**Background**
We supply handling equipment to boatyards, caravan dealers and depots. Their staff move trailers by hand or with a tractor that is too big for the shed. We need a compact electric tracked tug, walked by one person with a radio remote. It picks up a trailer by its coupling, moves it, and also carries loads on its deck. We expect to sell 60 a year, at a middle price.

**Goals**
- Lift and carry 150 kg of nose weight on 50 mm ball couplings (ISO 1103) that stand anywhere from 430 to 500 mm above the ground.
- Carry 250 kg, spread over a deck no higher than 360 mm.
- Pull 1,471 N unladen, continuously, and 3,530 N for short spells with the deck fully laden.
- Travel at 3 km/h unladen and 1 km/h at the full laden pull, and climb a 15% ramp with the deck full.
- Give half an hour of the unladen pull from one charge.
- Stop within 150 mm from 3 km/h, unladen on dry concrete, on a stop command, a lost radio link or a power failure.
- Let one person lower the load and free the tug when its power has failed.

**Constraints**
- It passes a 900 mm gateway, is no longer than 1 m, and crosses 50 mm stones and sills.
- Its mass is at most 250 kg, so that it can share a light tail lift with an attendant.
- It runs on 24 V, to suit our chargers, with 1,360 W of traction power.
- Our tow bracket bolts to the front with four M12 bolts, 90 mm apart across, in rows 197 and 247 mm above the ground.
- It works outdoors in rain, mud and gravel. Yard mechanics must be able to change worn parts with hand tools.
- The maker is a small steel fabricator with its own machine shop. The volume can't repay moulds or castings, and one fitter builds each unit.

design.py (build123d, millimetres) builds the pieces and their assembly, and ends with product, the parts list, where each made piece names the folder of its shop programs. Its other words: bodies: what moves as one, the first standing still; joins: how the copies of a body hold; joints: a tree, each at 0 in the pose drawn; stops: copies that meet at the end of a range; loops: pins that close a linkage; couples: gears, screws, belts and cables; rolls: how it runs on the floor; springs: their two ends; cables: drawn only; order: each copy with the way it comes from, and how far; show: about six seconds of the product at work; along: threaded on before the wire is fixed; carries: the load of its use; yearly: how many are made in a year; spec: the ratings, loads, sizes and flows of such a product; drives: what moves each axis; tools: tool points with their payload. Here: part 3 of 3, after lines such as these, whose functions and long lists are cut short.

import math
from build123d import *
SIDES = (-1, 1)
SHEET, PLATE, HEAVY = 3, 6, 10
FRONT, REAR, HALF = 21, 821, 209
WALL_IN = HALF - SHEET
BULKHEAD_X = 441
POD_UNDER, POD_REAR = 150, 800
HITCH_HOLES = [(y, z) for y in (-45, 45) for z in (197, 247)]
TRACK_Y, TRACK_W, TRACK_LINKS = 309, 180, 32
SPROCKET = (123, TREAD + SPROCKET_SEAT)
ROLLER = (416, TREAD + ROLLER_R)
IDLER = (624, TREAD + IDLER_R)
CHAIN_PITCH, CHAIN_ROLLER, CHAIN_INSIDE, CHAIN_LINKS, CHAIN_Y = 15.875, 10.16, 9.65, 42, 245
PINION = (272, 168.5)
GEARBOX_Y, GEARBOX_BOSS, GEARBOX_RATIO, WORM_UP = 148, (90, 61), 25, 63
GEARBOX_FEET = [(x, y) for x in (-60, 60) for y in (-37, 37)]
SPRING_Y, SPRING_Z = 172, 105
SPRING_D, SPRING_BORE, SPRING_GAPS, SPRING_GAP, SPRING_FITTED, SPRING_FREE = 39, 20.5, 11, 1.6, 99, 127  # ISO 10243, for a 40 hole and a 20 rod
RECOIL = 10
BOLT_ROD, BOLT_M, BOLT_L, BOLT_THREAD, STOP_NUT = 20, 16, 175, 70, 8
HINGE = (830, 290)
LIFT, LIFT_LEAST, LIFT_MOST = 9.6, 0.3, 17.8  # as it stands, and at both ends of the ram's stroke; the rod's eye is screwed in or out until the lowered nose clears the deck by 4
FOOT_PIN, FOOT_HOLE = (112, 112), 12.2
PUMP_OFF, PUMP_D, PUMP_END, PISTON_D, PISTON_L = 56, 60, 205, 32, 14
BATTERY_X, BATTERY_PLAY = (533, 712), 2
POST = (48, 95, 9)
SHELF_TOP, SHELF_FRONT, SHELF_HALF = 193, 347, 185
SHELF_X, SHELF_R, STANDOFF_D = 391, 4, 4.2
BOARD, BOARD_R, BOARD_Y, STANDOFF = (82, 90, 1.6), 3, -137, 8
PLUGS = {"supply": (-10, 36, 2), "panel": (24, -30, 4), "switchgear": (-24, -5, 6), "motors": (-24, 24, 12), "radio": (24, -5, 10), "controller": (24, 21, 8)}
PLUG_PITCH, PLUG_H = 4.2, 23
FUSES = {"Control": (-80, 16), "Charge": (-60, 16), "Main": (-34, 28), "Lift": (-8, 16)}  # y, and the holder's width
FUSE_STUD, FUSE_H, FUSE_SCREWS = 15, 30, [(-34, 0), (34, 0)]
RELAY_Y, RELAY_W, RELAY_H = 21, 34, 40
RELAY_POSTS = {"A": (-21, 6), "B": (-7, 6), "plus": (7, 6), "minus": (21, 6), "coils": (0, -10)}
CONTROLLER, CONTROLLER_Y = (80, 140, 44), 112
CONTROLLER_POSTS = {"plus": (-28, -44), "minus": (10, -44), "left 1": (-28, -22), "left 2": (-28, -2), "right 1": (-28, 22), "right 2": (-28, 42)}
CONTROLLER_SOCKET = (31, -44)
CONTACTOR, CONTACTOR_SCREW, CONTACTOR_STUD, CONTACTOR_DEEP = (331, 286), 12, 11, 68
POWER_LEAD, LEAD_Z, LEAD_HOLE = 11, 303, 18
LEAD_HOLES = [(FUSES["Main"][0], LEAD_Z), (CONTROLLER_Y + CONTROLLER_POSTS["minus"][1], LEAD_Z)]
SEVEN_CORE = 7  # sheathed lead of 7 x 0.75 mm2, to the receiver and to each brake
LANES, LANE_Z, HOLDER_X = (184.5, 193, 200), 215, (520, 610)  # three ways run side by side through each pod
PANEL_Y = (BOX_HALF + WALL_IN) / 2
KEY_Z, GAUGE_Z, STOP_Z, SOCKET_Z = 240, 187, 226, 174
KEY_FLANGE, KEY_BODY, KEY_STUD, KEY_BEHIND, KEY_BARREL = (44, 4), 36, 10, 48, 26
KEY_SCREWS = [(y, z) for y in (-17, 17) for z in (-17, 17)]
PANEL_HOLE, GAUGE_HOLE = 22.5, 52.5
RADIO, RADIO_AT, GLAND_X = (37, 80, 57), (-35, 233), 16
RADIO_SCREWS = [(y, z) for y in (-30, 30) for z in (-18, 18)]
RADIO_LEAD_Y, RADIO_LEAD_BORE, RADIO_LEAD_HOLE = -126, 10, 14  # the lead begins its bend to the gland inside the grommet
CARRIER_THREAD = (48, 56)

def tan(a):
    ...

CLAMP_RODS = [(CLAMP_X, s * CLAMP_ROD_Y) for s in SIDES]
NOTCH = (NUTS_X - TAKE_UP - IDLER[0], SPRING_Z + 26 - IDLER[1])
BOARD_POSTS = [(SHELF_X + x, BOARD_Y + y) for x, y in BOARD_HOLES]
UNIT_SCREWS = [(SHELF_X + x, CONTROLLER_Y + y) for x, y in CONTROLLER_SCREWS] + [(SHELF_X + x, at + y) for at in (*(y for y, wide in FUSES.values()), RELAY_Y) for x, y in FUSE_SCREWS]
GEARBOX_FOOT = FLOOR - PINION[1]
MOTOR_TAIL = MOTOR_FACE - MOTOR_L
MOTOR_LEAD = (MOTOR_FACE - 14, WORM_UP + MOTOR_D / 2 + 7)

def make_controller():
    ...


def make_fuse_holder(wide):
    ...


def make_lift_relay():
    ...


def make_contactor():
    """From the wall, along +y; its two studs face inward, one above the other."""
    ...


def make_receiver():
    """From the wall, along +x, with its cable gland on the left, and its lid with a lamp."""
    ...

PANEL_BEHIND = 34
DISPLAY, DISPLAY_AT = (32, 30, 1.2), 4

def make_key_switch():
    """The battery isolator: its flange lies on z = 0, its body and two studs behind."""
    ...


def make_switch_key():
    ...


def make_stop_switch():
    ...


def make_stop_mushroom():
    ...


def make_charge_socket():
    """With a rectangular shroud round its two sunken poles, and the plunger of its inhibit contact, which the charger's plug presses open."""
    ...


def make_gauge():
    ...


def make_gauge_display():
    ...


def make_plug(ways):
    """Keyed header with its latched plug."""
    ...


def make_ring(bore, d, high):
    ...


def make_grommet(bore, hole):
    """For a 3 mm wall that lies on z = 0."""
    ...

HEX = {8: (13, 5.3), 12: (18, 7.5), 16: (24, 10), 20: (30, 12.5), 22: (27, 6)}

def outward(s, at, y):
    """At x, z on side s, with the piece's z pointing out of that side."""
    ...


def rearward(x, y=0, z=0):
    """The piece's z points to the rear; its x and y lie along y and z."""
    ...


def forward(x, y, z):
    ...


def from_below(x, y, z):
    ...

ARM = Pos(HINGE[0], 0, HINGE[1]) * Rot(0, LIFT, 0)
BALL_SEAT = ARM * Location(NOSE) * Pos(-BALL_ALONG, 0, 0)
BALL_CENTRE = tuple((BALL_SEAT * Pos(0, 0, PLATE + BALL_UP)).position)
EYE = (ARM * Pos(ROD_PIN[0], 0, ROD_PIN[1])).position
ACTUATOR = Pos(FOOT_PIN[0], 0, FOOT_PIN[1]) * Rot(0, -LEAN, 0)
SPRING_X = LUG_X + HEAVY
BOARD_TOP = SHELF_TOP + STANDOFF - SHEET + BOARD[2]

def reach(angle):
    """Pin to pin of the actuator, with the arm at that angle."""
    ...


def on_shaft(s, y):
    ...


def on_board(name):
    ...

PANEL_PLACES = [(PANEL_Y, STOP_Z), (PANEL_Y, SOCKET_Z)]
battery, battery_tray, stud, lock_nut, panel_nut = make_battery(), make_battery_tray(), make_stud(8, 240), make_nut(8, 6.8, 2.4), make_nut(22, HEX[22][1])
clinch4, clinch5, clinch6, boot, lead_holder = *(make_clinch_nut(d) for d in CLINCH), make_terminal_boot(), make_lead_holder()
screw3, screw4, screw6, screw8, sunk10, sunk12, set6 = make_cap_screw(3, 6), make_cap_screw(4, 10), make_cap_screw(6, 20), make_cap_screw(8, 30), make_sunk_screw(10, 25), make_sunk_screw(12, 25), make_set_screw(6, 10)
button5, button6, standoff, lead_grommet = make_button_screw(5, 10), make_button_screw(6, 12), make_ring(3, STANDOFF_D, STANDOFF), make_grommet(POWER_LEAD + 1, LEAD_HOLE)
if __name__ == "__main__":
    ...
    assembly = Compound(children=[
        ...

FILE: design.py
        *[Pos(x, y, BOARD_TOP) * screw3 for x, y in BOARD_POSTS],  # Board screw
        on_board("supply") * make_plug(2),  # Two-way plug-1
        on_board("panel") * make_plug(4),  # Four-way plug-1
        on_board("switchgear") * make_plug(6),  # Six-way plug-1
        on_board("controller") * make_plug(8),  # Eight-way plug-1
        on_board("radio") * make_plug(10),  # Ten-way plug-1
        on_board("motors") * make_plug(12),  # Twelve-way plug-1
        Pos(SHELF_X, CONTROLLER_Y, SHELF_TOP) * make_controller(),  # Motor controller-1
        Pos(SHELF_X, FUSES["Main"][0], SHELF_TOP) * make_fuse_holder(FUSES["Main"][1]),  # Main fuse-1
        Pos(SHELF_X, FUSES["Charge"][0], SHELF_TOP) * make_fuse_holder(FUSES["Charge"][1]),  # Charge fuse-1
        Pos(SHELF_X, FUSES["Control"][0], SHELF_TOP) * make_fuse_holder(FUSES["Control"][1]),  # Control fuse-1
        Pos(SHELF_X, FUSES["Lift"][0], SHELF_TOP) * make_fuse_holder(FUSES["Lift"][1]),  # Lift fuse-1
        Pos(SHELF_X, RELAY_Y, SHELF_TOP) * make_lift_relay(),  # Lift relay-1
        *[from_below(x, y, SHELF_TOP - SHEET) * clinch4 for x, y in UNIT_SCREWS],  # Unit nut
        *[Pos(x, y, SHELF_TOP + 4) * screw4 for x, y in UNIT_SCREWS],  # Unit screw
        Pos(CONTACTOR[0], -WALL_IN, CONTACTOR[1]) * make_contactor(),  # Contactor-1
        *[outward(-1, (CONTACTOR[0] + s * CONTACTOR_SCREW, CONTACTOR[1]), HALF) * button5 for s in SIDES],  # Contactor screw
        Pos(REAR, *RADIO_AT) * make_receiver(),  # Radio receiver-1
        *[forward(REAR - SHEET, RADIO_AT[0] + y, RADIO_AT[1] + z) * screw4 for y, z in RADIO_SCREWS],  # Receiver screw
        *[rearward(BULKHEAD_X, y, z) * lead_grommet for y, z in LEAD_HOLES],  # Lead grommet
        rearward(REAR - SHEET, RADIO_LEAD_Y, RADIO_AT[1]) * make_grommet(RADIO_LEAD_BORE, RADIO_LEAD_HOLE),  # Radio grommet-1
        rearward(POD_REAR, -PANEL_Y, KEY_Z) * make_key_switch(),  # Key switch-1
        rearward(POD_REAR + KEY_BARREL, -PANEL_Y, KEY_Z) * make_switch_key(),  # Switch key-1
        *[rearward(POD_REAR + KEY_FLANGE[1], y - PANEL_Y, KEY_Z + z) * screw4 for y, z in KEY_SCREWS],  # Switch screw
        rearward(POD_REAR, PANEL_Y, STOP_Z) * make_ring(PANEL_HOLE, 60, 1),  # Stop legend-1
        rearward(POD_REAR + 1, PANEL_Y, STOP_Z) * make_stop_switch(),  # Stop switch-1
        rearward(POD_REAR + 17, PANEL_Y, STOP_Z) * make_stop_mushroom(),  # Stop button-1
        rearward(POD_REAR, PANEL_Y, SOCKET_Z) * make_charge_socket(),  # Charge socket-1
        *[forward(POD_REAR - SHEET, y, z) * Rot(0, 0, 30) * panel_nut for y, z in PANEL_PLACES],  # Panel nut
        rearward(POD_REAR, -PANEL_Y, GAUGE_Z) * make_gauge(),  # Battery gauge-1
        rearward(POD_REAR + DISPLAY_AT, -PANEL_Y, GAUGE_Z) * make_gauge_display(),  # Gauge display-1
        forward(POD_REAR - SHEET, -PANEL_Y, GAUGE_Z) * make_ring(52, 56, 8),  # Gauge nut-1
    ])


# ---------------------------------------------------------------- product
BLACK, ORANGE, ZINC = "#26272a paint", "#f47b20 paint", "zinc steel"
MILD, STRONG, AXLE_STEEL, FREE_STEEL = "mild steel S235", "structural steel S355", "alloy steel 42CrMo4", "free-cutting steel 11SMnPb30"
GEARMOTOR = "gearmotor: 24 V 680 W 3000 rpm permanent-magnet motor with winding thermistor, worm gearbox 25:1, spring-applied brake 24 V 8 Nm with latching hand release and its interlock contact, shut only with the lever home"
RAM = "electro-hydraulic actuator 24 V 8 A, 5 kN, stroke 155, with relief and load-holding valves, hand lowering screw, end switches, and a rod eye that adjusts 5 each way"
ISOLATOR = "battery isolator switch 24 V 200 A continuous, with removable key"
NAMES = {-1: "left", 1: "right"}
REAR_RAILS = {-1: "Left rear rail-1", 1: "Rear rail-1"}


def made(material, finish, *names):
    return {name: {"folder": name.lower().replace(" ", "_"), "material": material, "finish": finish} for name in names}


def standard(what, *names, **more):
    return {name: {"bought": what, **more} for name in names}


def thread(d, pitch, start, end, male=False):
    return {"male": male, "d": d, "pitch": pitch, "from": list(start), "to": list(end)}


def copies(name, *numbers):
    return [f"{name}-{n}" for n in numbers]


def one(s, *names):
    """The copy of each piece on side s."""
    return [f"{name}-{(s + 3) // 2}" for name in names]


def some(s, name, count, before=0):
    """The count copies of a piece on side s."""
    first = before + count * (s + 1) // 2
    return copies(name, *range(first + 1, first + count + 1))


def put(names, way=None, travel=0, **more):
    names = [names] if isinstance(names, str) else names
    return {"put": names, **({"from": list(way), "travel": travel} if way else {}), **more}


def group(name, *steps):
    return {"group": name, "steps": list(steps)}


def joined(how, first, *others):
    return [[first, other, how] for other in others]


def toward(place, x, y, z):
    return tuple((place * Pos(x, y, z)).position - place.position)


UP, DOWN, FORE, AFT = (0, 0, 1), (0, 0, -1), (-1, 0, 0), (1, 0, 0)
ARM_DOWN, ARM_AFT, BALL_AXIS, RAM_AXIS = toward(ARM, *DOWN), toward(ARM, *AFT), toward(BALL_SEAT, *UP), toward(ACTUATOR, *AFT)
PLUG_PIECES = {2: "Two-way plug", 4: "Four-way plug", 6: "Six-way plug", 8: "Eight-way plug", 10: "Ten-way plug", 12: "Twelve-way plug"}
PLUG_COPIES = [f"{name}-1" for name in PLUG_PIECES.values()]
UNIT_NUMBERS = range(1, len(UNIT_SCREWS) + 1)
PANEL_THREAD = [thread(22, 1.5, (0, 0, 0), (0, 0, -14), True)]

pieces = {
    **made(MILD, BLACK, "Left wall", "Right wall", "Pod wall", "Front cover", "Hitch plate", "Foot lug", "Bulkhead", "Box side", "Box rear", "Bay roof", "Spring lug", "Left pod end", "Right pod end",
           "Hinge bar", "Rear beam", "Roller hub", "Roller disc", "Roller rim", "Idler hub", "Idler disc", "Idler rim"),
    **made(STRONG, BLACK, "Floor", "Ball flange", "Hinge boss", "Sprocket block", "Roller block", "Track sprocket"),
    **made(MILD, ORANGE, "Gusset", "End plate"),
    **made(STRONG, ORANGE, "Deck", "Deck bearer", "Rear rail", "Left rear rail", "Diagonal rail", "Nose rail", "Rear cross bar", "Front cross bar", "Top plate", "Cheek", "Ear"),
    **made(AXLE_STEEL, ZINC, "Drive axle", "Roller axle", "Idler axle", "Clevis pin"),
    **made(FREE_STEEL, ZINC, "Drive cap", "Roller cap", "Idler cap", "Carrier cap"),
    **made("steel C45", ZINC, "Pinion", "Hinge pin", "Rail", "Top rail", "Tension bolt"),
    **made("steel C45", "#55575a steel", "Chain ring"),
    **made(MILD, ZINC, "Battery clamp", "Drive spacer", "Roller spacer", "Idler spacer"),
    **made("aluminium 6061-T6", "#3a3b3e aluminium", "Carrier", "Drive hub"),
    **made("aluminium 5052-H32", "aluminium", "Shelf", "Rating plate"),
    **made(STRONG, ZINC, "Tow ball"),
    **made("phosphor bronze", "bronze", "Hinge bush", "Eye spacer"),
    **made("acetal (POM)", "black plastic", "Slide shoe"),
    **made("steel DC01", BLACK, "Battery tray"),
    **made("FR4", "green", "Interface board"),
    "Track": {"bought": "rubber track 180 wide, 32 links of 52.8, steel cords and drive bars, moulded to order", "material": "rubber", "finish": "#1b1c1f rubber", "grams": 8500},
    "Track spring": {"bought": f"die spring ISO 10243 heavy (red), 40 x 20, free length {SPRING_FREE}, 128 N/mm, 38 mm of travel", "material": "spring steel", "finish": "#a8382c paint", "grams": 550},
    "Chain": {"bought": f"roller chain ISO 606 10B-1, {CHAIN_LINKS} links", "material": "steel", "finish": "blackened steel", "grams": 630},
    "Gearbox": {"bought": GEARMOTOR, "material": "aluminium", "finish": "aluminium", "grams": 2400, "threads": [thread(8, 1.25, (x, y, GEARBOX_FOOT), (x, y, GEARBOX_FOOT + 14)) for x, y in GEARBOX_FEET]},
    "Output shaft": {"bought": GEARMOTOR, "material": "steel", "finish": "steel", "grams": 1900},
    "Motor stator": {"bought": GEARMOTOR, "material": "steel", "finish": "black paint", "grams": 2900},
    "Motor rotor": {"bought": GEARMOTOR, "material": "steel", "finish": "copper", "grams": 2400},
    "Brake": {"bought": GEARMOTOR, "material": "steel", "finish": ZINC, "grams": 1000},
    "Actuator": {"bought": RAM, "material": "aluminium", "finish": "#303134 paint", "grams": 2900},
    "Actuator rod": {"bought": RAM, "material": "steel", "finish": "chrome", "grams": 900},
    "Battery": {"bought": "sealed deep-cycle AGM battery 12 V 90 Ah, 260 x 168 x 211, with a fold-flat handle", "material": "ABS", "finish": "#45484c plastic", "grams": 24500},
    "Motor controller": {"bought": "two-channel DC motor controller 24 V, 2 x 100 A for two minutes, with current limit, precharge and thermistor inputs", "material": "aluminium", "finish": "#2f5fa8 aluminium", "grams": 650},
    "Main fuse": {"bought": "bolt-down fuse 200 A 32 V in its holder", "material": "PA6", "finish": "black plastic", "grams": 80},
    **{f"{name} fuse": {"bought": f"fuse {amps} A 32 V in its holder with two studs", "material": "PA6", "finish": "black plastic", "grams": 40} for name, amps in (("Charge", 20), ("Control", 5), ("Lift", 20))},
    "Lift relay": {"bought": "sealed motor reversing relay 24 V, 50 A continuous, 150 A inrush, coils 2 W", "material": "PA6", "finish": "black plastic", "grams": 130},
    "Terminal boot": {"bought": "rubber terminal boot for an 18 mm post", "material": "rubber", "finish": "black rubber", "grams": 3},
    "Lead holder": {"bought": "self-adhesive cable holder, one way of 7 mm and two of 5 mm", "material": "PA6", "finish": "black plastic", "grams": 2},
    "Contactor": {"bought": "sealed DC contactor 200 A continuous, breaks 600 A, coil 24 V 8 W", "material": "PA6", "finish": "#6d6f72 plastic", "grams": 340, "threads": [thread(5, 0.8, (s * CONTACTOR_SCREW, 0, 0), (s * CONTACTOR_SCREW, 9, 0)) for s in SIDES]},
    "Radio receiver": {"bought": "industrial radio receiver 24 V 2 W IP66, with stop relay and two lift relays", "material": "PC", "finish": "#2c2d30 plastic", "grams": 160, "threads": [thread(4, 0.7, (0, y, z), (9, y, z)) for y, z in RADIO_SCREWS]},
    "Key switch": {"bought": ISOLATOR, "material": "PA6", "finish": "black plastic", "grams": 150},
    "Switch key": {"bought": ISOLATOR, "material": "steel", "finish": ZINC, "grams": 35},
    "Stop switch": {"bought": "emergency stop button 22 mm, 40 mm mushroom, 24 V 10 A, normally closed", "material": "PA6", "finish": "#3a3b3e plastic", "grams": 35, "threads": PANEL_THREAD},
    "Stop button": {"bought": "emergency stop button 22 mm, 40 mm mushroom, 24 V 10 A, normally closed", "material": "PA6", "finish": "#d3170f plastic", "grams": 15},
    "Stop legend": {"bought": "emergency stop legend disc 60 mm", "material": "PC", "finish": "#d6cc1e plastic", "grams": 3},
    "Charge socket": {"bought": "charging socket 22 mm, two touch-proof poles, 24 V 25 A, with an inhibit contact 24 V 5 A that the plug opens", "material": "PA6", "finish": "black plastic", "grams": 30, "threads": PANEL_THREAD},
    "Panel nut": {"bought": "panel nut M22 x 1.5", "material": "PA6", "finish": "black plastic", "grams": 3, "threads": [thread(22, 1.5, (0, 0, 0), (0, 0, HEX[22][1]))]},
    "Battery gauge": {"bought": "battery gauge 52 mm, 24 V", "material": "ABS", "finish": "black plastic", "grams": 70, "threads": [thread(52, 1.5, (0, 0, 0), (0, 0, -14), True)]},
    "Gauge display": {"bought": "battery gauge 52 mm, 24 V", "material": "PC", "finish": "#dcdcdc plastic", "grams": 2},
    "Gauge nut": {"bought": "gauge ring nut M52 x 1.5", "material": "PA6", "finish": "black plastic", "grams": 6, "threads": [thread(52, 1.5, (0, 0, 0), (0, 0, 8))]},
    "Boss seal": {"bought": "flat sealing ring 87 x 110 x 3", "material": "rubber EPDM", "finish": "black rubber", "grams": 13},
    "Lead grommet": {"bought": "rubber grommet 12 x 18 x 3", "material": "rubber", "finish": "black rubber", "grams": 2},
    "Radio grommet": {"bought": "rubber grommet 10 x 14 x 3", "material": "rubber", "finish": "black rubber", "grams": 1},
    **{name: {"bought": f"Mini-Fit Jr {ways}-way header with its plug, 7 A", "material": "PA6", "finish": "#e8e6dc plastic", "grams": ways + 1} for ways, name in PLUG_PIECES.items()},
    "Shaft key": {"bought": "parallel key DIN 6885 A 8 x 7 x 25", "material": "steel", "finish": "steel", "grams": 10},
    **standard("BEARING 6205", "Bearing inner ring", "Bearing outer ring"),  # sealed, 2RS C3
    "Roller bearing inner ring": {"bought": "ball bearing 6904-2RS, 20 x 37 x 9", "material": "steel", "finish": "steel", "grams": 12},
    "Roller bearing outer ring": {"bought": "ball bearing 6904-2RS, 20 x 37 x 9", "material": "steel", "finish": "steel", "grams": 25},
    **standard("ISO4017 M8x16", "Roof bolt", "Flange bolt"),
    **standard("ISO4017 M8x20", "Floor bolt"),
    **standard("ISO4017 M8x25", "Gearbox bolt"),
    **standard("ISO4762 M6x20", "Lock bolt"),
    **standard("ISO4017 M12x20", "Axle bolt"),
    **standard("ISO4017 M12x35", "Cap bolt"),
    **standard("ISO4035 M16", "Stop nut"),
    **standard("ISO4762 M3x6", "Board screw"),
    **standard("ISO4762 M4x10", "Unit screw", "Receiver screw", "Switch screw"),
    **standard("ISO4762 M8x30", "Hub screw", "Sprocket screw", finish=ZINC),
    **standard("ISO10642 M12x25", "Carrier screw", finish=ZINC),
    **standard("ISO10642 M10x25", "Wheel screw", finish=ZINC),
    **standard("ISO4026 M6x10", "Set screw"),
    **standard("ISO7380 M5x10", "Cover screw", finish=ZINC),
    **standard("ISO7380 M5x10", "Contactor screw", finish="blackened steel"),
    **standard("ISO7380 M6x12", "Deck screw", "Shelf screw", finish=ZINC),
    **standard("ISO7089 M8", "Floor washer", "Flange washer"),
    "Deck shim": {"bought": "shim washer DIN 988 6 x 12 x 2, thickness picked to suit", "material": "steel", "finish": "steel", "grams": 1.3},
    "Hinge shim": {"bought": "shim washer DIN 988 20 x 28 x 2, thickness picked to suit", "material": "steel", "finish": "steel", "grams": 4.7},
    "Roof washer": {"bought": "thick washer DIN 7349 for M8, 8.4 x 21 x 4", "material": "steel", "finish": ZINC, "grams": 9},
    **standard("wedge-lock washer pair DIN 25201 for M8, 8.7 x 13.5 x 2.5", "Hub washer", material="steel", finish=ZINC, grams=1.5),
    **standard("ISO7089 M12", "Cap washer"),
    "Axle washer": {"bought": "large washer ISO 7093 for M12, 13 x 37 x 3", "material": "steel", "finish": ZINC, "grams": 22},
    **standard("ISO7089 M16", "Thrust washer"),
    **standard("ISO7089 M20", "Spring washer", "Hinge washer"),
    **standard("ISO7040 M8", "Clamp nut"),
    **standard("ROD M8x240", "Clamp rod"),
    **standard("CLINCH M4", "Unit nut"),
    **standard("CLINCH M5", "Cover nut"),
    **standard("CLINCH M6", "Shelf nut", "Deck nut"),
    **standard("STANDOFF M3x8", "Standoff"),
    **standard("DIN6799 9", "Pin clip"),
}

pieces["Floor"]["threads"] = [thread(8, 1.25, (x, y, 0), (x, y, HEAVY)) for x, y in CLAMP_RODS]

pieces["Tension bolt"]["threads"] = [thread(BOLT_M, 2, (0, 0, -BOLT_L), (0, 0, BOLT_THREAD - BOLT_L), True)]
pieces["Carrier"]["threads"] = [thread(BOLT_M, 2, (NOTCH[0], 0, SPRING_Z - IDLER[1]), (NOTCH[0] - CARRIER_THREAD[0], 0, SPRING_Z - IDLER[1]))]

# The welds are MIG fillet, butt and plug welds, made in a jig before the powder coat; the trays are stitch welded.
# The ball is welded all round from both sides; 3530 N on it give 30 MPa in the collar's fillet alone.
# The wheels' discs are welded all round on both faces, to the hub with 4 mm fillets.
# Bolts are class 10.9. Screws without a lock washer go in with medium thread locker, and the bearings' outer rings with retaining compound.
# The cap bolts and the wheel screws clamp the bearings' inner rings and spacers, and are tightened to 25 N m only.
joins = [
    *joined("weld", "Floor-1", "Hitch plate-1", "Bulkhead-1", "Box rear-1", "Left wall-1", "Right wall-1", *copies("Battery tray", 1, 2)),
    *joined("weld", "Rear beam-1", "Box rear-1"),
    *joined("weld", "Deck-1", *copies("Deck bearer", 1, 2, 3, 4)),
    *joined("weld", "Top plate-1", "Front cross bar-1"),
    *joined("weld", "Ball flange-1", "Tow ball-1"),
    *joined("glue", "Box rear-1", "Rating plate-1"),
    *joined("press", "Shelf-1", *copies("Shelf nut", 1, 2, 3), *copies("Unit nut", *UNIT_NUMBERS), *copies("Standoff", *range(1, 7))),
    *[[f"Battery-{(n + 1) // 2}", f"Terminal boot-{n}", "press"] for n in range(1, 5)],
    *joined("solder", "Interface board-1", *PLUG_COPIES),
    *joined("snap", "Bulkhead-1", *copies("Lead grommet", 1, 2)),
    *joined("snap", "Box rear-1", "Radio grommet-1"),
    *[[f"Clevis pin-{n}", f"Pin clip-{n}", "snap"] for n in (1, 2)],
]
bodies = {
    "frame": ["Floor-1"],
    "arm": [*REAR_RAILS.values(), *(c for s in SIDES for c in one(s, "Diagonal rail", "Nose rail", "Cheek", "Ear", "Gusset", "End plate", "Hinge bush", "Eye spacer")), "Rear cross bar-1", "Front cross bar-1", "Top plate-1",
            "Ball flange-1", "Tow ball-1", *copies("Flange washer", 1, 2, 3, 4), *copies("Flange bolt", 1, 2, 3, 4), "Clevis pin-2", "Pin clip-2"],
    "actuator": ["Actuator-1"],
    "rod": ["Actuator rod-1"],
}
joints = [
    {"name": "lift", "type": "hinge", "on": "frame", "moves": "arm", "at": [HINGE[0], 0, HINGE[1]], "axis": [0, 1, 0], "range": [LIFT_LEAST - LIFT, LIFT_MOST - LIFT]},
    {"name": "actuator swing", "type": "hinge", "on": "frame", "moves": "actuator", "at": [FOOT_PIN[0], 0, FOOT_PIN[1]], "axis": [0, 1, 0]},
    {"name": "ram", "type": "slide", "on": "actuator", "moves": "rod", "at": list(EYE), "axis": list(RAM_AXIS), "range": [reach(LIFT_LEAST) - reach(LIFT), reach(LIFT_MOST) - reach(LIFT)]},
]
couples, stops, springs = [], [], []
drives = [{"joint": "lift", "by": ["Actuator-1", "Actuator rod-1"], "rated": 2240, "peak": 2680, "speed": 1.2, "brake": True}]
hull_steps, arm_steps, gear_steps = [], [], []

for s, side in NAMES.items():
    out, inboard = (0, s, 0), (0, -s, 0)
    wall, pod_end_copy = f"{side.title()} wall-1", f"{side.title()} pod end-1"
    pod, box, roof, lug, bar, boss, front_block, middle_block, foot = one(s, "Pod wall", "Box side", "Bay roof", "Spring lug", "Hinge bar", "Hinge boss", "Sprocket block", "Roller block", "Foot lug")
    rear, diagonal, nose, jaw, hinge_ear, brace, cap_plate = REAR_RAILS[s], *one(s, "Diagonal rail", "Nose rail", "Cheek", "Ear", "Gusset", "End plate")
    joins += [
        *joined("weld", "Floor-1", front_block, middle_block, foot, box, lug), *joined("weld", "Hitch plate-1", foot), *joined("weld", box, "Bulkhead-1", "Box rear-1", roof, pod_end_copy),
        *joined("weld", pod, wall, roof, pod_end_copy, bar), *joined("weld", lug, roof), *joined("weld", bar, "Rear beam-1", boss),
        *joined("weld", wall, front_block), *joined("weld", pod, middle_block, "Floor-1", "Bulkhead-1"),
        *joined("press", wall, *some(s, "Cover nut", 2), *one(s, "Deck nut")), *joined("glue", roof, *some(s, "Lead holder", 2)), *joined("press", *one(s, "Gearbox", "Boss seal")),
        *joined("press", *one(s, "Carrier"), *some(s, "Slide shoe", 4)),
        *joined("weld", rear, diagonal, "Rear cross bar-1", hinge_ear, brace, cap_plate), *joined("weld", diagonal, nose, "Front cross bar-1"), *joined("weld", hinge_ear, brace, cap_plate),
        *joined("weld", "Top plate-1", diagonal, nose, jaw), *joined("weld", nose, jaw), *joined("press", hinge_ear, *one(s, "Hinge bush")),
    ]
    wheel_steps = {}
    for wheel, at, ring, before in (("Drive", SPROCKET, "Bearing", 0), ("Roller", ROLLER, "Roller bearing", 0), ("Idler", IDLER, "Bearing", 4)):
        hub, axle, spacer = one(s, f"{wheel} hub", f"{wheel} axle", f"{wheel} spacer")
        inner, outer = some(s, f"{ring} inner ring", 2, before), some(s, f"{ring} outer ring", 2, before)
        joins += joined("press", hub, *outer)
        steps = [put(hub)]
        bodies[f"{side} {wheel.lower()}"] = [hub, *outer]
        if wheel != "Drive":
            discs, rims = some(s, f"{wheel} disc", 2), some(s, f"{wheel} rim", 2)
            bodies[f"{side} {wheel.lower()}"] += discs + rims
            for disc, rim, way in zip(discs, rims, (inboard, out)):
                joins += joined("weld", disc, hub, rim)
                steps += [put(disc, way, 40), put(rim, way, 40)]
            couples.append({"follows": f"{side} {wheel.lower()}", "drive": f"{side} track", "between": [rims[1], *one(s, "Track sprocket")], "belt": one(s, "Track")[0]})
        wheel_steps[wheel] = steps + [put([inner[0], outer[0]], inboard, 30), put(spacer, out, 130), put([inner[1], outer[1]], out, 30)]
    bodies[f"{side} drive"] += one(s, "Chain ring", "Track sprocket") + some(s, "Hub washer", 4) + some(s, "Hub screw", 4) + some(s, "Sprocket screw", 4)
    bodies[f"{side} pinion"] = one(s, "Output shaft", "Shaft key", "Pinion", "Set screw")
    bodies[f"{side} rotor"] = one(s, "Motor rotor")
    bodies[f"{side} carrier"] = [*one(s, "Carrier", "Idler axle", "Idler spacer", "Idler cap", "Carrier cap", "Carrier screw", "Tension bolt", "Spring washer", "Thrust washer"),
                                 *some(s, "Stop nut", 2), *some(s, "Slide shoe", 4), *some(s, "Bearing inner ring", 2, 4), *some(s, "Wheel screw", 1, 2)]
    joints += [
        {"name": f"{side} track", "type": "hinge", "on": "frame", "moves": f"{side} drive", "at": [SPROCKET[0], s * TRACK_Y, SPROCKET[1]], "axis": [0, -1, 0]},
        {"name": f"{side} pinion", "type": "hinge", "on": "frame", "moves": f"{side} pinion", "at": [PINION[0], s * GEARBOX_Y, PINION[1]], "axis": [0, -1, 0]},
        {"name": f"{side} rotor", "type": "hinge", "on": "frame", "moves": f"{side} rotor", "at": [PINION[0], s * GEARBOX_Y, PINION[1] + WORM_UP], "axis": [1, 0, 0]},
        {"name": f"{side} roller", "type": "hinge", "on": "frame", "moves": f"{side} roller", "at": [ROLLER[0], s * TRACK_Y, ROLLER[1]], "axis": [0, -1, 0]},
        {"name": f"{side} tensioner", "type": "slide", "on": "frame", "moves": f"{side} carrier", "at": [IDLER[0], s * SPRING_Y, IDLER[1]], "axis": [1, 0, 0], "range": [-RECOIL, 0]},
        {"name": f"{side} idler", "type": "hinge", "on": f"{side} carrier", "moves": f"{side} idler", "at": [IDLER[0], s * TRACK_Y, IDLER[1]], "axis": [0, -1, 0]},
    ]
    couples += [
        {"follows": f"{side} pinion", "drive": f"{side} track", "between": one(s, "Pinion", "Chain ring"), "belt": one(s, "Chain")[0]},
        {"follows": f"{side} rotor", "drive": f"{side} pinion", "ratio": GEARBOX_RATIO, "between": one(s, "Motor rotor", "Output shaft"), "unit": True},
    ]
    stops += [{"joint": f"{side} tensioner", "at": -RECOIL, "between": one(s, "Tension bolt", "Spring lug")}, {"joint": f"{side} tensioner", "at": 0, "between": one(s, "Thrust washer", "Spring lug")}]
    springs.append({"copy": one(s, "Track spring")[0], "from": ["frame", [SPRING_X, s * SPRING_Y, SPRING_Z]], "to": [f"{side} carrier", [SPRING_X + SPRING_FITTED, s * SPRING_Y, SPRING_Z]]})
    # 2.16 N m for 35 A through 25:1 and 16:28, at 78%: both tracks are rated for 1470 N, with nothing left for rolling losses, so the unladen pull is missed; heating is to be tested. The laden 3530 N take 195 N m and 93 A, at 1 km/h and for a short time:
    # the controller limits at 100 A, and folds back on the windings' thermistors. Unladen, 3 km/h needs near 3500 rpm, above the motors' rated speed; to be tested
    drives.append({"joint": f"{side} track", "by": one(s, "Motor stator", "Motor rotor"), "rated": 73, "peak": 210, "speed": 470, "brake": True})

    hull_steps += [put(lug, UP, 240), put(roof, UP, 120), put(pod_end_copy, UP, 170),
                   group(f"{side} wall", put(wall), put(some(s, "Cover nut", 2), AFT, 10), put(one(s, "Deck nut"), inboard, 10)), put(f"@{side} wall", out, 40), put(pod, out, 20)]
    arm_steps += [put(nose, ARM_DOWN, 30), put(diagonal, ARM_DOWN, 30), put(rear, ARM_DOWN, 30), put(jaw, ARM_DOWN, 30), put(hinge_ear, ARM_DOWN, 30), put(brace, ARM_DOWN, 30), put(cap_plate, ARM_AFT, 20)]
    shoes, nuts = some(s, "Slide shoe", 4), some(s, "Stop nut", 2)
    gear_steps += [
        put(one(s, "Drive axle", "Roller axle"), out, 70), put(some(s, "Axle washer", 1) + some(s, "Axle washer", 1, 2), inboard, 10), put(some(s, "Axle bolt", 1) + some(s, "Axle bolt", 1, 2), inboard, 25),
        group(f"{side} slide", put(one(s, "Carrier")), put(one(s, "Idler axle"), out, 45), put(one(s, "Carrier cap"), inboard, 10), put(one(s, "Carrier screw"), inboard, 30),
              put(shoes[:2], DOWN, 15), put(shoes[2:], UP, 15), put(one(s, "Rail"), DOWN, 15), put(one(s, "Top rail"), UP, 15)),
        put(f"@{side} slide", out, 90),
        put(some(s, "Floor washer", 3), DOWN, 10), put(some(s, "Floor bolt", 3), DOWN, 25), put(some(s, "Roof washer", 3), UP, 10), put(some(s, "Roof bolt", 3), UP, 20),
        # The nuts are held while the bolt is run through them to the spring's fitted length, and then jammed
        put(one(s, "Thrust washer"), out, 60), put(nuts[1], out, 60), put(nuts[0], out, 60), put(one(s, "Track spring"), AFT, 110), put(one(s, "Spring washer"), AFT, 20), put(one(s, "Tension bolt"), AFT, 180),
        group(f"{side} gearmotor", put(one(s, "Gearbox", "Output shaft", "Motor stator", "Motor rotor", "Brake")), put(one(s, "Boss seal"), out, 50)),
        put(f"@{side} gearmotor", path=[[0, -s * 30, 0], [15, 0, 0], [0, -s * 33, 0], [0, 0, 250]]),
        put(some(s, "Floor washer", 4, 6), DOWN, 10), put(some(s, "Gearbox bolt", 4), DOWN, 30),
        put(one(s, "Shaft key"), toward(on_shaft(s, 0), *AFT), 10), put(one(s, "Pinion"), out, 40), put(one(s, "Set screw"), toward(on_shaft(s, 0), *AFT), 20),
        group(f"{side} hub", *wheel_steps["Drive"], put(one(s, "Chain ring"), inboard, 20), put(some(s, "Hub washer", 4), inboard, 10), put(some(s, "Hub screw", 4), inboard, 35)), put(f"@{side} hub", out, 90),
        put(one(s, "Chain"), in_place="threaded"),  # closed by its connecting link
        group(f"{side} road wheel", *wheel_steps["Roller"]), put(f"@{side} road wheel", out, 140), put(one(s, "Roller cap"), out, 15), put(some(s, "Wheel screw", 1), out, 30),
        group(f"{side} idler wheel", *wheel_steps["Idler"]), put(f"@{side} idler wheel", out, 140), put(one(s, "Idler cap"), out, 15), put(some(s, "Wheel screw", 1, 2), out, 30),
        # With the idler screwed forward and the sprocket off, the endless track needs 1630 of its 1638 to lift its guide teeth over the idler.
        # The sprocket is then hooked into its front bend, and both are pushed onto the hub's pilot; here they are two steps
        put(one(s, "Track sprocket"), out, 20), put(one(s, "Track"), in_place="wound"), put(some(s, "Sprocket screw", 4), out, 35),
        put(one(s, "Drive cap"), out, 20), put(one(s, "Cap washer"), out, 10), put(one(s, "Cap bolt"), out, 40),
    ]

# To open the hull: draw the rod's pin, swing the arm back, and take out the deck's four screws. Batteries, fuses, board and controller then lie open from above.
# To free the tug without power: take off the front cover, which opens both brakes' hand releases and, through the hitch plate, the ram's lowering screw.
# A latched release holds the stop chain (2.3 A) open at its 5 A switch, so the tug neither drives nor lifts again until both levers are home.
order = [
    put("Floor-1"), put(copies("Battery tray", 1, 2), UP, 20), put(copies("Sprocket block", 1, 2) + copies("Roller block", 1, 2), UP, 20), put("Hitch plate-1", UP, 20), put(copies("Foot lug", 1, 2), UP, 240), put("Bulkhead-1", UP, 70),
    put(copies("Box side", 1, 2), UP, 240), put("Box rear-1", AFT, 30), *hull_steps,
    group("hinge frame", put("Rear beam-1"), *(put(one(s, "Hinge bar"), (0, s, 0), 20) for s in SIDES), *(put(one(s, "Hinge boss"), (0, s, 0), 80) for s in SIDES)), put("@hinge frame", UP, 60),
    *gear_steps,
    put(["Actuator-1", "Actuator rod-1"], RAM_AXIS, 280), put("Clevis pin-1", (0, -1, 0), 60), put("Pin clip-1", UP, 15),
    put("Front cover-1", FORE, 20), put(copies("Cover screw", 1, 2, 3, 4), FORE, 15),
    put("Stop legend-1", AFT, 60), put(["Stop switch-1", "Stop button-1"], AFT, 60), put("Charge socket-1", AFT, 60), put(["Key switch-1", "Switch key-1"], AFT, 70), put(copies("Switch screw", 1, 2, 3, 4), AFT, 15), put(["Battery gauge-1", "Gauge display-1"], AFT, 60),
    put("Gauge nut-1", path=[[-60, 0, 0], [0, 3.5, 0], [0, 0, 170]]), put(copies("Panel nut", 1, 2), FORE, 36),
    put("Radio receiver-1", AFT, 40), put(copies("Receiver screw", 1, 2, 3, 4), path=[[-60, 0, 0], [0, 0, 120]]), put("Radio grommet-1", AFT, 15), put("Rating plate-1", AFT, 40), put(copies("Lead grommet", 1, 2), AFT, 15),
    put(copies("Lead holder", 1, 2, 3, 4), UP, 120),
    group("board", put("Interface board-1"), put(PLUG_COPIES, UP, 10)),
    group("electrics", put("Shelf-1"), put(copies("Shelf nut", 1, 2, 3), FORE, 10), put(copies("Unit nut", *UNIT_NUMBERS) + copies("Standoff", *range(1, 7)), DOWN, 12), put("@board", UP, 20), put(copies("Board screw", *range(1, 7)), UP, 10),
          put(["Motor controller-1", "Lift relay-1", *(f"{name} fuse-1" for name in FUSES)], UP, 20), put(copies("Unit screw", *UNIT_NUMBERS), UP, 15)),
    put("@electrics", UP, 170), put(copies("Shelf screw", 1, 2, 3), AFT, 15), put("Contactor-1", (0, 1, 0), 30), put(copies("Contactor screw", 1, 2), (0, -1, 0), 15),
    put(copies("Battery", 1, 2), UP, 240), put(copies("Clamp rod", 1, 2), UP, 250), put("Battery clamp-1", UP, 30), put(copies("Clamp nut", 1, 2), UP, 25), put(copies("Terminal boot", 1, 2, 3, 4), UP, 20),
    group("deck", put("Deck-1"), put(copies("Deck bearer", 1, 2, 3, 4), UP, 20)), put("@deck", path=[[0, 0, 52], [50, 0, 80]]), put(copies("Deck shim", 1, 2, 3, 4), DOWN, 25), *(put(some(s, "Deck screw", 2), (0, s, 0), 15) for s in SIDES),
    group("arm", put("Top plate-1"), put("Front cross bar-1", ARM_DOWN, 30), *arm_steps, put("Rear cross bar-1", ARM_DOWN, 30), *(put(one(s, "Hinge bush"), (0, -s, 0), 25) for s in SIDES)),
    put("@arm", UP, 80), put(copies("Hinge shim", 1, 2), DOWN, 35),
    *(step for s in SIDES for step in (put(one(s, "Hinge washer"), (0, s, 0), 25), put(one(s, "Hinge pin"), (0, s, 0), 110))), put(copies("Lock bolt", 1, 2), DOWN, 22),
    put(copies("Eye spacer", 1, 2), ARM_DOWN, 25), put("Clevis pin-2", (0, -1, 0), 60), put("Pin clip-2", ARM_DOWN, 15),
    group("ball", put("Ball flange-1"), put("Tow ball-1", BALL_AXIS, 15)), put("@ball", BALL_AXIS, 20), put(copies("Flange washer", 1, 2, 3, 4), BALL_AXIS, 10), put(copies("Flange bolt", 1, 2, 3, 4), BALL_AXIS, 15),
]


def cable(d, colour, *corners):
    """A cable along straight runs, bent at each corner to a little over three diameters."""
    corners = [Vector(c) for c in corners]
    ways = [(b - a).normalized() for a, b in zip(corners, corners[1:])]
    points = [(corners[0], ways[0])]
    for corner, before, after in zip(corners[1:], ways, ways[1:]):
        lead = 3.1 * d * tan(before.get_angle(after) / 2)
        points += [(corner - before * lead, before), (corner + after * lead, after)]
    points.append((corners[-1], ways[-1]))
    return {"d": d, "finish": f"{colour} rubber", "through": [["frame", list(at), list(way)] for at, way in points]}


def plug(name, z=BOARD_TOP + PLUG_H, along=0):
    return SHELF_X + PLUGS[name][0], BOARD_Y + PLUGS[name][1] + along, z


def terminal(name, z=SHELF_TOP + CONTROLLER[2]):
    return SHELF_X + CONTROLLER_POSTS[name][0], CONTROLLER_Y + CONTROLLER_POSTS[name][1], z


def fuse(name, end, z=SHELF_TOP + FUSE_H):
    return SHELF_X + end * FUSE_STUD, FUSES[name][0], z


def relay(name, z=SHELF_TOP + RELAY_H):
    return SHELF_X + RELAY_POSTS[name][0], RELAY_Y + RELAY_POSTS[name][1], z


def isolator(end, x=POD_REAR - KEY_BEHIND, z=KEY_Z):
    return x, end * KEY_STUD - PANEL_Y, z


def core(at, shift):
    """One of two wires that end side by side."""
    return at[0] + shift, *at[1:]


def lane(s, k, x, z=LANE_Z):
    return x, s * LANES[k], z


def motor_lead(s, core, behind=0):
    return PINION[0] + MOTOR_LEAD[0] + behind, s * (GEARBOX_Y + 7 * core), PINION[1] + MOTOR_LEAD[1]


def pump_lead(side, post, colour):
    """From the swinging actuator, by a slack loop, to the reversing relay."""
    on_pump = lambda x, y, z: list((ACTUATOR * Pos(PUMP_END + x, y + 5 * side, z - PUMP_OFF)).position)
    x, y, z = relay(post)
    high = 255 + 3 * side
    return {"d": 4, "finish": f"{colour} rubber", "through": [
        ["actuator", on_pump(0, 0, 0), list(RAM_AXIS)], ["actuator", on_pump(20, 12, -14), list(toward(ACTUATOR, 0, 1, -1))],
        ["frame", [325, y + 5 * side, high], list(AFT)], ["frame", [x - 13, y, high], list(AFT)], ["frame", [x, y, high - 13], list(DOWN)], ["frame", [x, y, z], list(DOWN)]]}


def brake_lead(s, z=PINION[1] + WORM_UP + 54):
    return PINION[0] + MOTOR_TAIL - 24, s * GEARBOX_Y, z


def inhibit(end, x=POD_REAR - PANEL_BEHIND):
    return x, PANEL_Y + 3 * end, SOCKET_Z + 6


def stop_wire(shift, *tail):
    """One of the stop chain's two wires, which run side by side from the board into the right pod."""
    run = plug("panel", 266), (434, -130, 266), lane(1, 0, 434, 266), lane(1, 0, 495)
    return cable(2.5, "grey", core(plug("panel"), shift), *((x + shift, y, z + shift) for x, y, z in run), *tail)


PLUS_Y, MINUS_Y = (y for y, z in LEAD_HOLES)
FRONT_POST, REAR_POST = BATTERY_X[0] + POST[0], BATTERY_X[1] - POST[0]
STUD_IN, STUD_OUT, STUD_Y = CONTACTOR[1] + CONTACTOR_STUD, CONTACTOR[1] - CONTACTOR_STUD, CONTACTOR_DEEP - WALL_IN
SOCKET_AT = (SHELF_X + CONTROLLER_SOCKET[0], CONTROLLER_Y + CONTROLLER_SOCKET[1])
PANEL_BACK, POD_RUN = POD_REAR - PANEL_BEHIND, 278
GLAND = (REAR + GLAND_X, RADIO_AT[0] - RADIO[1] / 2 - 25, RADIO_AT[1])

# Supply rails
#   Battery, 24 V: two 12 V 90 Ah blocks in series, 81 A at the rated loads and 203 A at the peak. The 200 A main fuse, the 200 A isolator (the rear key)
#     and the 200 A contactor lie in a row, on 35 mm2 leads. With the key out only the charge lead is live: neither batteries nor charger reach anything beyond the isolator.
#   Traction, 24 V, 2 x 35 A, limited to 2 x 100 A: from the contactor to the motor controller, and on to each motor by two 16 mm2 leads.
#   Lift, 24 V, 8 A, 40 A at a start: from behind the contactor through the 20 A lift fuse and the 50 A reversing relay; 2.5 mm2 leads on ring lugs, with a slack loop
#     to the actuator and its own end switches. The receiver's two lift contacts feed the relay's coils.
#   Control, 24 V, 3 A: from the contactor's input stud through the 5 A control fuse to the board, on 1 mm2 leads. It feeds the gauge, the controller's logic
#     and precharge, and the stop chain: left brake's release switch, right brake's release switch, stop button, charging socket's inhibit contact, radio receiver and its stop relay.
#   Run, 24 V, 2.2 A: what is left after that chain. It holds the contactor, and feeds the controller's enable, the lift contacts, and both brakes and the buzzer
#     through Q1, which the controller's brake output switches; a clamp in series with the coils' diode lets the brakes fall in fast.
#     A latched release, the stop button, the charger's plug or a lost link drop the contactor, and with it traction and lift.
#   Charge, 24 V, 15 A: from the rear socket through the 20 A charge fuse to the main fuse, on the battery side of the isolator, and to the minus stud; 2.5 mm2 leads. It charges with the key out.
#   Each brake's cable has six cores in use: coil, release switch, and the motor's thermistor, which reaches the controller over the board. The motors have no encoders.
#   The receiver's lead has seven cores: the stop chain in and out, minus, lift up and down, and the data pair.
cables = [
    cable(POWER_LEAD, "red", (FRONT_POST - POST[2], -POST[1], LEAD_Z), (540, -POST[1], LEAD_Z), (480, PLUS_Y, LEAD_Z), fuse("Main", 1, LEAD_Z), fuse("Main", 1)),
    cable(POWER_LEAD, "red", fuse("Main", -1), fuse("Main", -1, POD_RUN), isolator(-1, SHELF_X - FUSE_STUD, POD_RUN), isolator(-1, 670, POD_RUN), isolator(-1, 725), isolator(-1)),
    cable(POWER_LEAD, "red", isolator(1), isolator(1, 725), isolator(1, 640, STUD_IN), isolator(1, 430, STUD_IN), (380, STUD_Y - 7, STUD_IN), (CONTACTOR[0] + 7, STUD_Y - 7, STUD_IN)),
    cable(POWER_LEAD, "red", (CONTACTOR[0], STUD_Y, STUD_OUT), (CONTACTOR[0], 10, STUD_OUT), terminal("plus", STUD_OUT), terminal("plus")),
    cable(POWER_LEAD, "black", (FRONT_POST + POST[2], POST[1], LEAD_Z), (REAR_POST - POST[2], POST[1], LEAD_Z)),
    cable(POWER_LEAD, "black", (REAR_POST, POST[2] - POST[1], LEAD_Z), (REAR_POST, MINUS_Y, LEAD_Z), terminal("minus", LEAD_Z), terminal("minus")),
    cable(8, "red", terminal("left 1"), terminal("left 1", 296), (311, 20, 296), (311, -95, 296), motor_lead(-1, -1, 60), motor_lead(-1, -1)),
    cable(8, "blue", terminal("left 2"), terminal("left 2", 307), (321, 30, 307), (321, -100, 307), motor_lead(-1, 1, 66), motor_lead(-1, 1)),
    cable(8, "red", terminal("right 1"), terminal("right 1", 293), motor_lead(1, -1, 100), motor_lead(1, -1)),
    cable(8, "blue", terminal("right 2"), terminal("right 2", 293), motor_lead(1, 1, 100), motor_lead(1, 1)),
    cable(SEVEN_CORE, "grey", brake_lead(-1), brake_lead(-1, 308), (90, -88, 308), (150, -88, 262), (300, -88, 258), (336, -119, 258), plug("motors", 258, -6), plug("motors", along=-6)),
    cable(SEVEN_CORE, "grey", brake_lead(1), brake_lead(1, 308), (52, 100, 308), (52, -50, 308), (150, -80, 262), (302, -80, 258), (336, -107, 258), plug("motors", 258, 6), plug("motors", along=6)),
    cable(4, "red", terminal("plus"), terminal("plus", 252), (355, 45, 262), (355, 10, 262), fuse("Lift", -1, 250), fuse("Lift", -1)),
    cable(4, "red", fuse("Lift", 1), fuse("Lift", 1, 247), relay("plus", 247), relay("plus")),
    cable(4, "black", terminal("minus"), terminal("minus", 252), relay("minus", 252), relay("minus")),
    pump_lead(-1, "A", "red"),
    pump_lead(1, "B", "blue"),
    cable(4, "grey", plug("switchgear"), plug("switchgear", 240), (374, -200, 250), (374, -200, CONTACTOR[1]), (CONTACTOR[0] + 25, -200, CONTACTOR[1])),
    cable(4, "grey", plug("switchgear"), plug("switchgear", 256), (SHELF_X, -125, 256), relay("coils", 256), relay("coils")),
    cable(5, "grey", plug("controller"), plug("controller", 258), (SOCKET_AT[0] + 4, -85, 258), (*SOCKET_AT, 258), (*SOCKET_AT, SHELF_TOP + CONTROLLER[2])),
    cable(4, "red", (CONTACTOR[0], STUD_Y, STUD_IN), (CONTACTOR[0], -118, STUD_IN), (350, -95, 290), (350, -80, 244), fuse("Control", -1, 244), fuse("Control", -1)),
    cable(4, "red", *(fuse(name, -1, SHELF_TOP + FUSE_H + 2) for name in ("Main", "Charge"))),
    cable(2.5, "red", fuse("Control", 1), fuse("Control", 1, 236), core(plug("supply", 236), -2.5), core(plug("supply"), -2.5)),
    cable(2.5, "black", terminal("minus"), terminal("minus", 247), (420, 45, 247), (420, -85, 247), core(plug("supply", 247), 2.5), core(plug("supply"), 2.5)),
    cable(2.5, "red", plug("panel"), plug("panel", 240), lane(-1, 1, 455, 240), lane(-1, 1, 495), lane(-1, 1, 722), (745, -PANEL_Y - 8, GAUGE_Z), (PANEL_BACK, -PANEL_Y - 8, GAUGE_Z)),
    cable(2.5, "black", plug("panel"), plug("panel", 234), lane(-1, 2, 445, 234), lane(-1, 2, 495), lane(-1, 2, 728), (750, -PANEL_Y - 16, GAUGE_Z), (PANEL_BACK, -PANEL_Y - 16, GAUGE_Z)),
    stop_wire(1.5, lane(1, 0, 712, LANE_Z + 1.5), (745, PANEL_Y + 3, STOP_Z), (PANEL_BACK + 1, PANEL_Y + 3, STOP_Z)),
    cable(2.5, "grey", (PANEL_BACK + 1, PANEL_Y - 3, STOP_Z), (756, PANEL_Y - 3, STOP_Z), inhibit(-1, 756), inhibit(-1)),
    stop_wire(-1.5, lane(1, 0, 745, LANE_Z - 1.5), inhibit(1, 757), inhibit(1)),
    cable(SEVEN_CORE, "black", plug("radio"), plug("radio", 250), lane(-1, 0, 450, 250), lane(-1, 0, 495), lane(-1, 0, 628), (670, -168, 228), (715, -134.5, 228), (793, -134.5, RADIO_AT[1]),
          (810, RADIO_LEAD_Y - 1, RADIO_AT[1]), (GLAND[0], RADIO_LEAD_Y - 1, RADIO_AT[1]), GLAND),
    cable(4, "red", fuse("Charge", 1), fuse("Charge", 1, 240), (434, -45, 240), (434, 100, 243), lane(1, 2, 425, 243), lane(1, 2, 495), lane(1, 2, 736), (750, PANEL_Y + 4, SOCKET_Z), (PANEL_BACK, PANEL_Y + 4, SOCKET_Z)),
    cable(4, "black", terminal("minus"), terminal("minus", 258), lane(1, 1, 410, 258), lane(1, 1, 495), lane(1, 1, 728), (742, PANEL_Y - 4, SOCKET_Z), (PANEL_BACK, PANEL_Y - 4, SOCKET_Z)),
]

product = {
    "name": "Tracked load tug",
    "yearly": 60,
    "pieces": pieces,
    "bodies": bodies,
    "joins": joins,
    "joints": joints,
    "stops": stops,
    "loops": [{"between": ["rod", "arm"], "at": list(EYE), "axis": [0, 1, 0]}],
    "couples": couples,
    "springs": springs,
    "drives": drives,
    "tools": [{"on": "Tow ball-1", "at": list(BALL_CENTRE), "payload_kg": 150}],
    "rolls": {"along": [-1, 0, 0], "wheels": [[f"{side} track", *one(s, "Track sprocket")] for s, side in NAMES.items()]},
    "cables": cables,
    "order": order,
    "show": [{"move": {"lift": LIFT_LEAST - LIFT}, "seconds": 1}, {"move": {"roll": 400}, "seconds": 1.5}, {"move": {"lift": LIFT_MOST - LIFT}, "seconds": 1.5}, {"move": {"roll": 0}, "seconds": 1.5}, {"move": {"lift": 0}, "seconds": 0.8}],
    "carries": [{"on": ["Deck-1"], "newtons": 2450}, {"on": ["Tow ball-1"], "newtons": 1470}],
    # The motors' rated 1471 N leave nothing for rolling losses, so the unladen pull is missed. With 250 kg on the deck the tug has the torque for 3530 N, at the low front hitch only and with the grip to be tested; higher up, at the ball, it would rear first, and there the 3530 N are a proof load
    "spec": {"size": [870, 798, None], "grams": 207000, "volts": 24, "watts": 1360, "mates": [["Hitch plate-1", "M12"]],
             "loads": [{"on": "Tow ball-1", "newtons": 3530, "way": list(AFT), "at": list(BALL_CENTRE)},
                       {"on": "Hitch plate-1", "newtons": 3530, "way": list(FORE), "at": [FRONT + SHEET, 0, (HITCH_HOLES[0][1] + HITCH_HOLES[1][1]) / 2]}]},
}
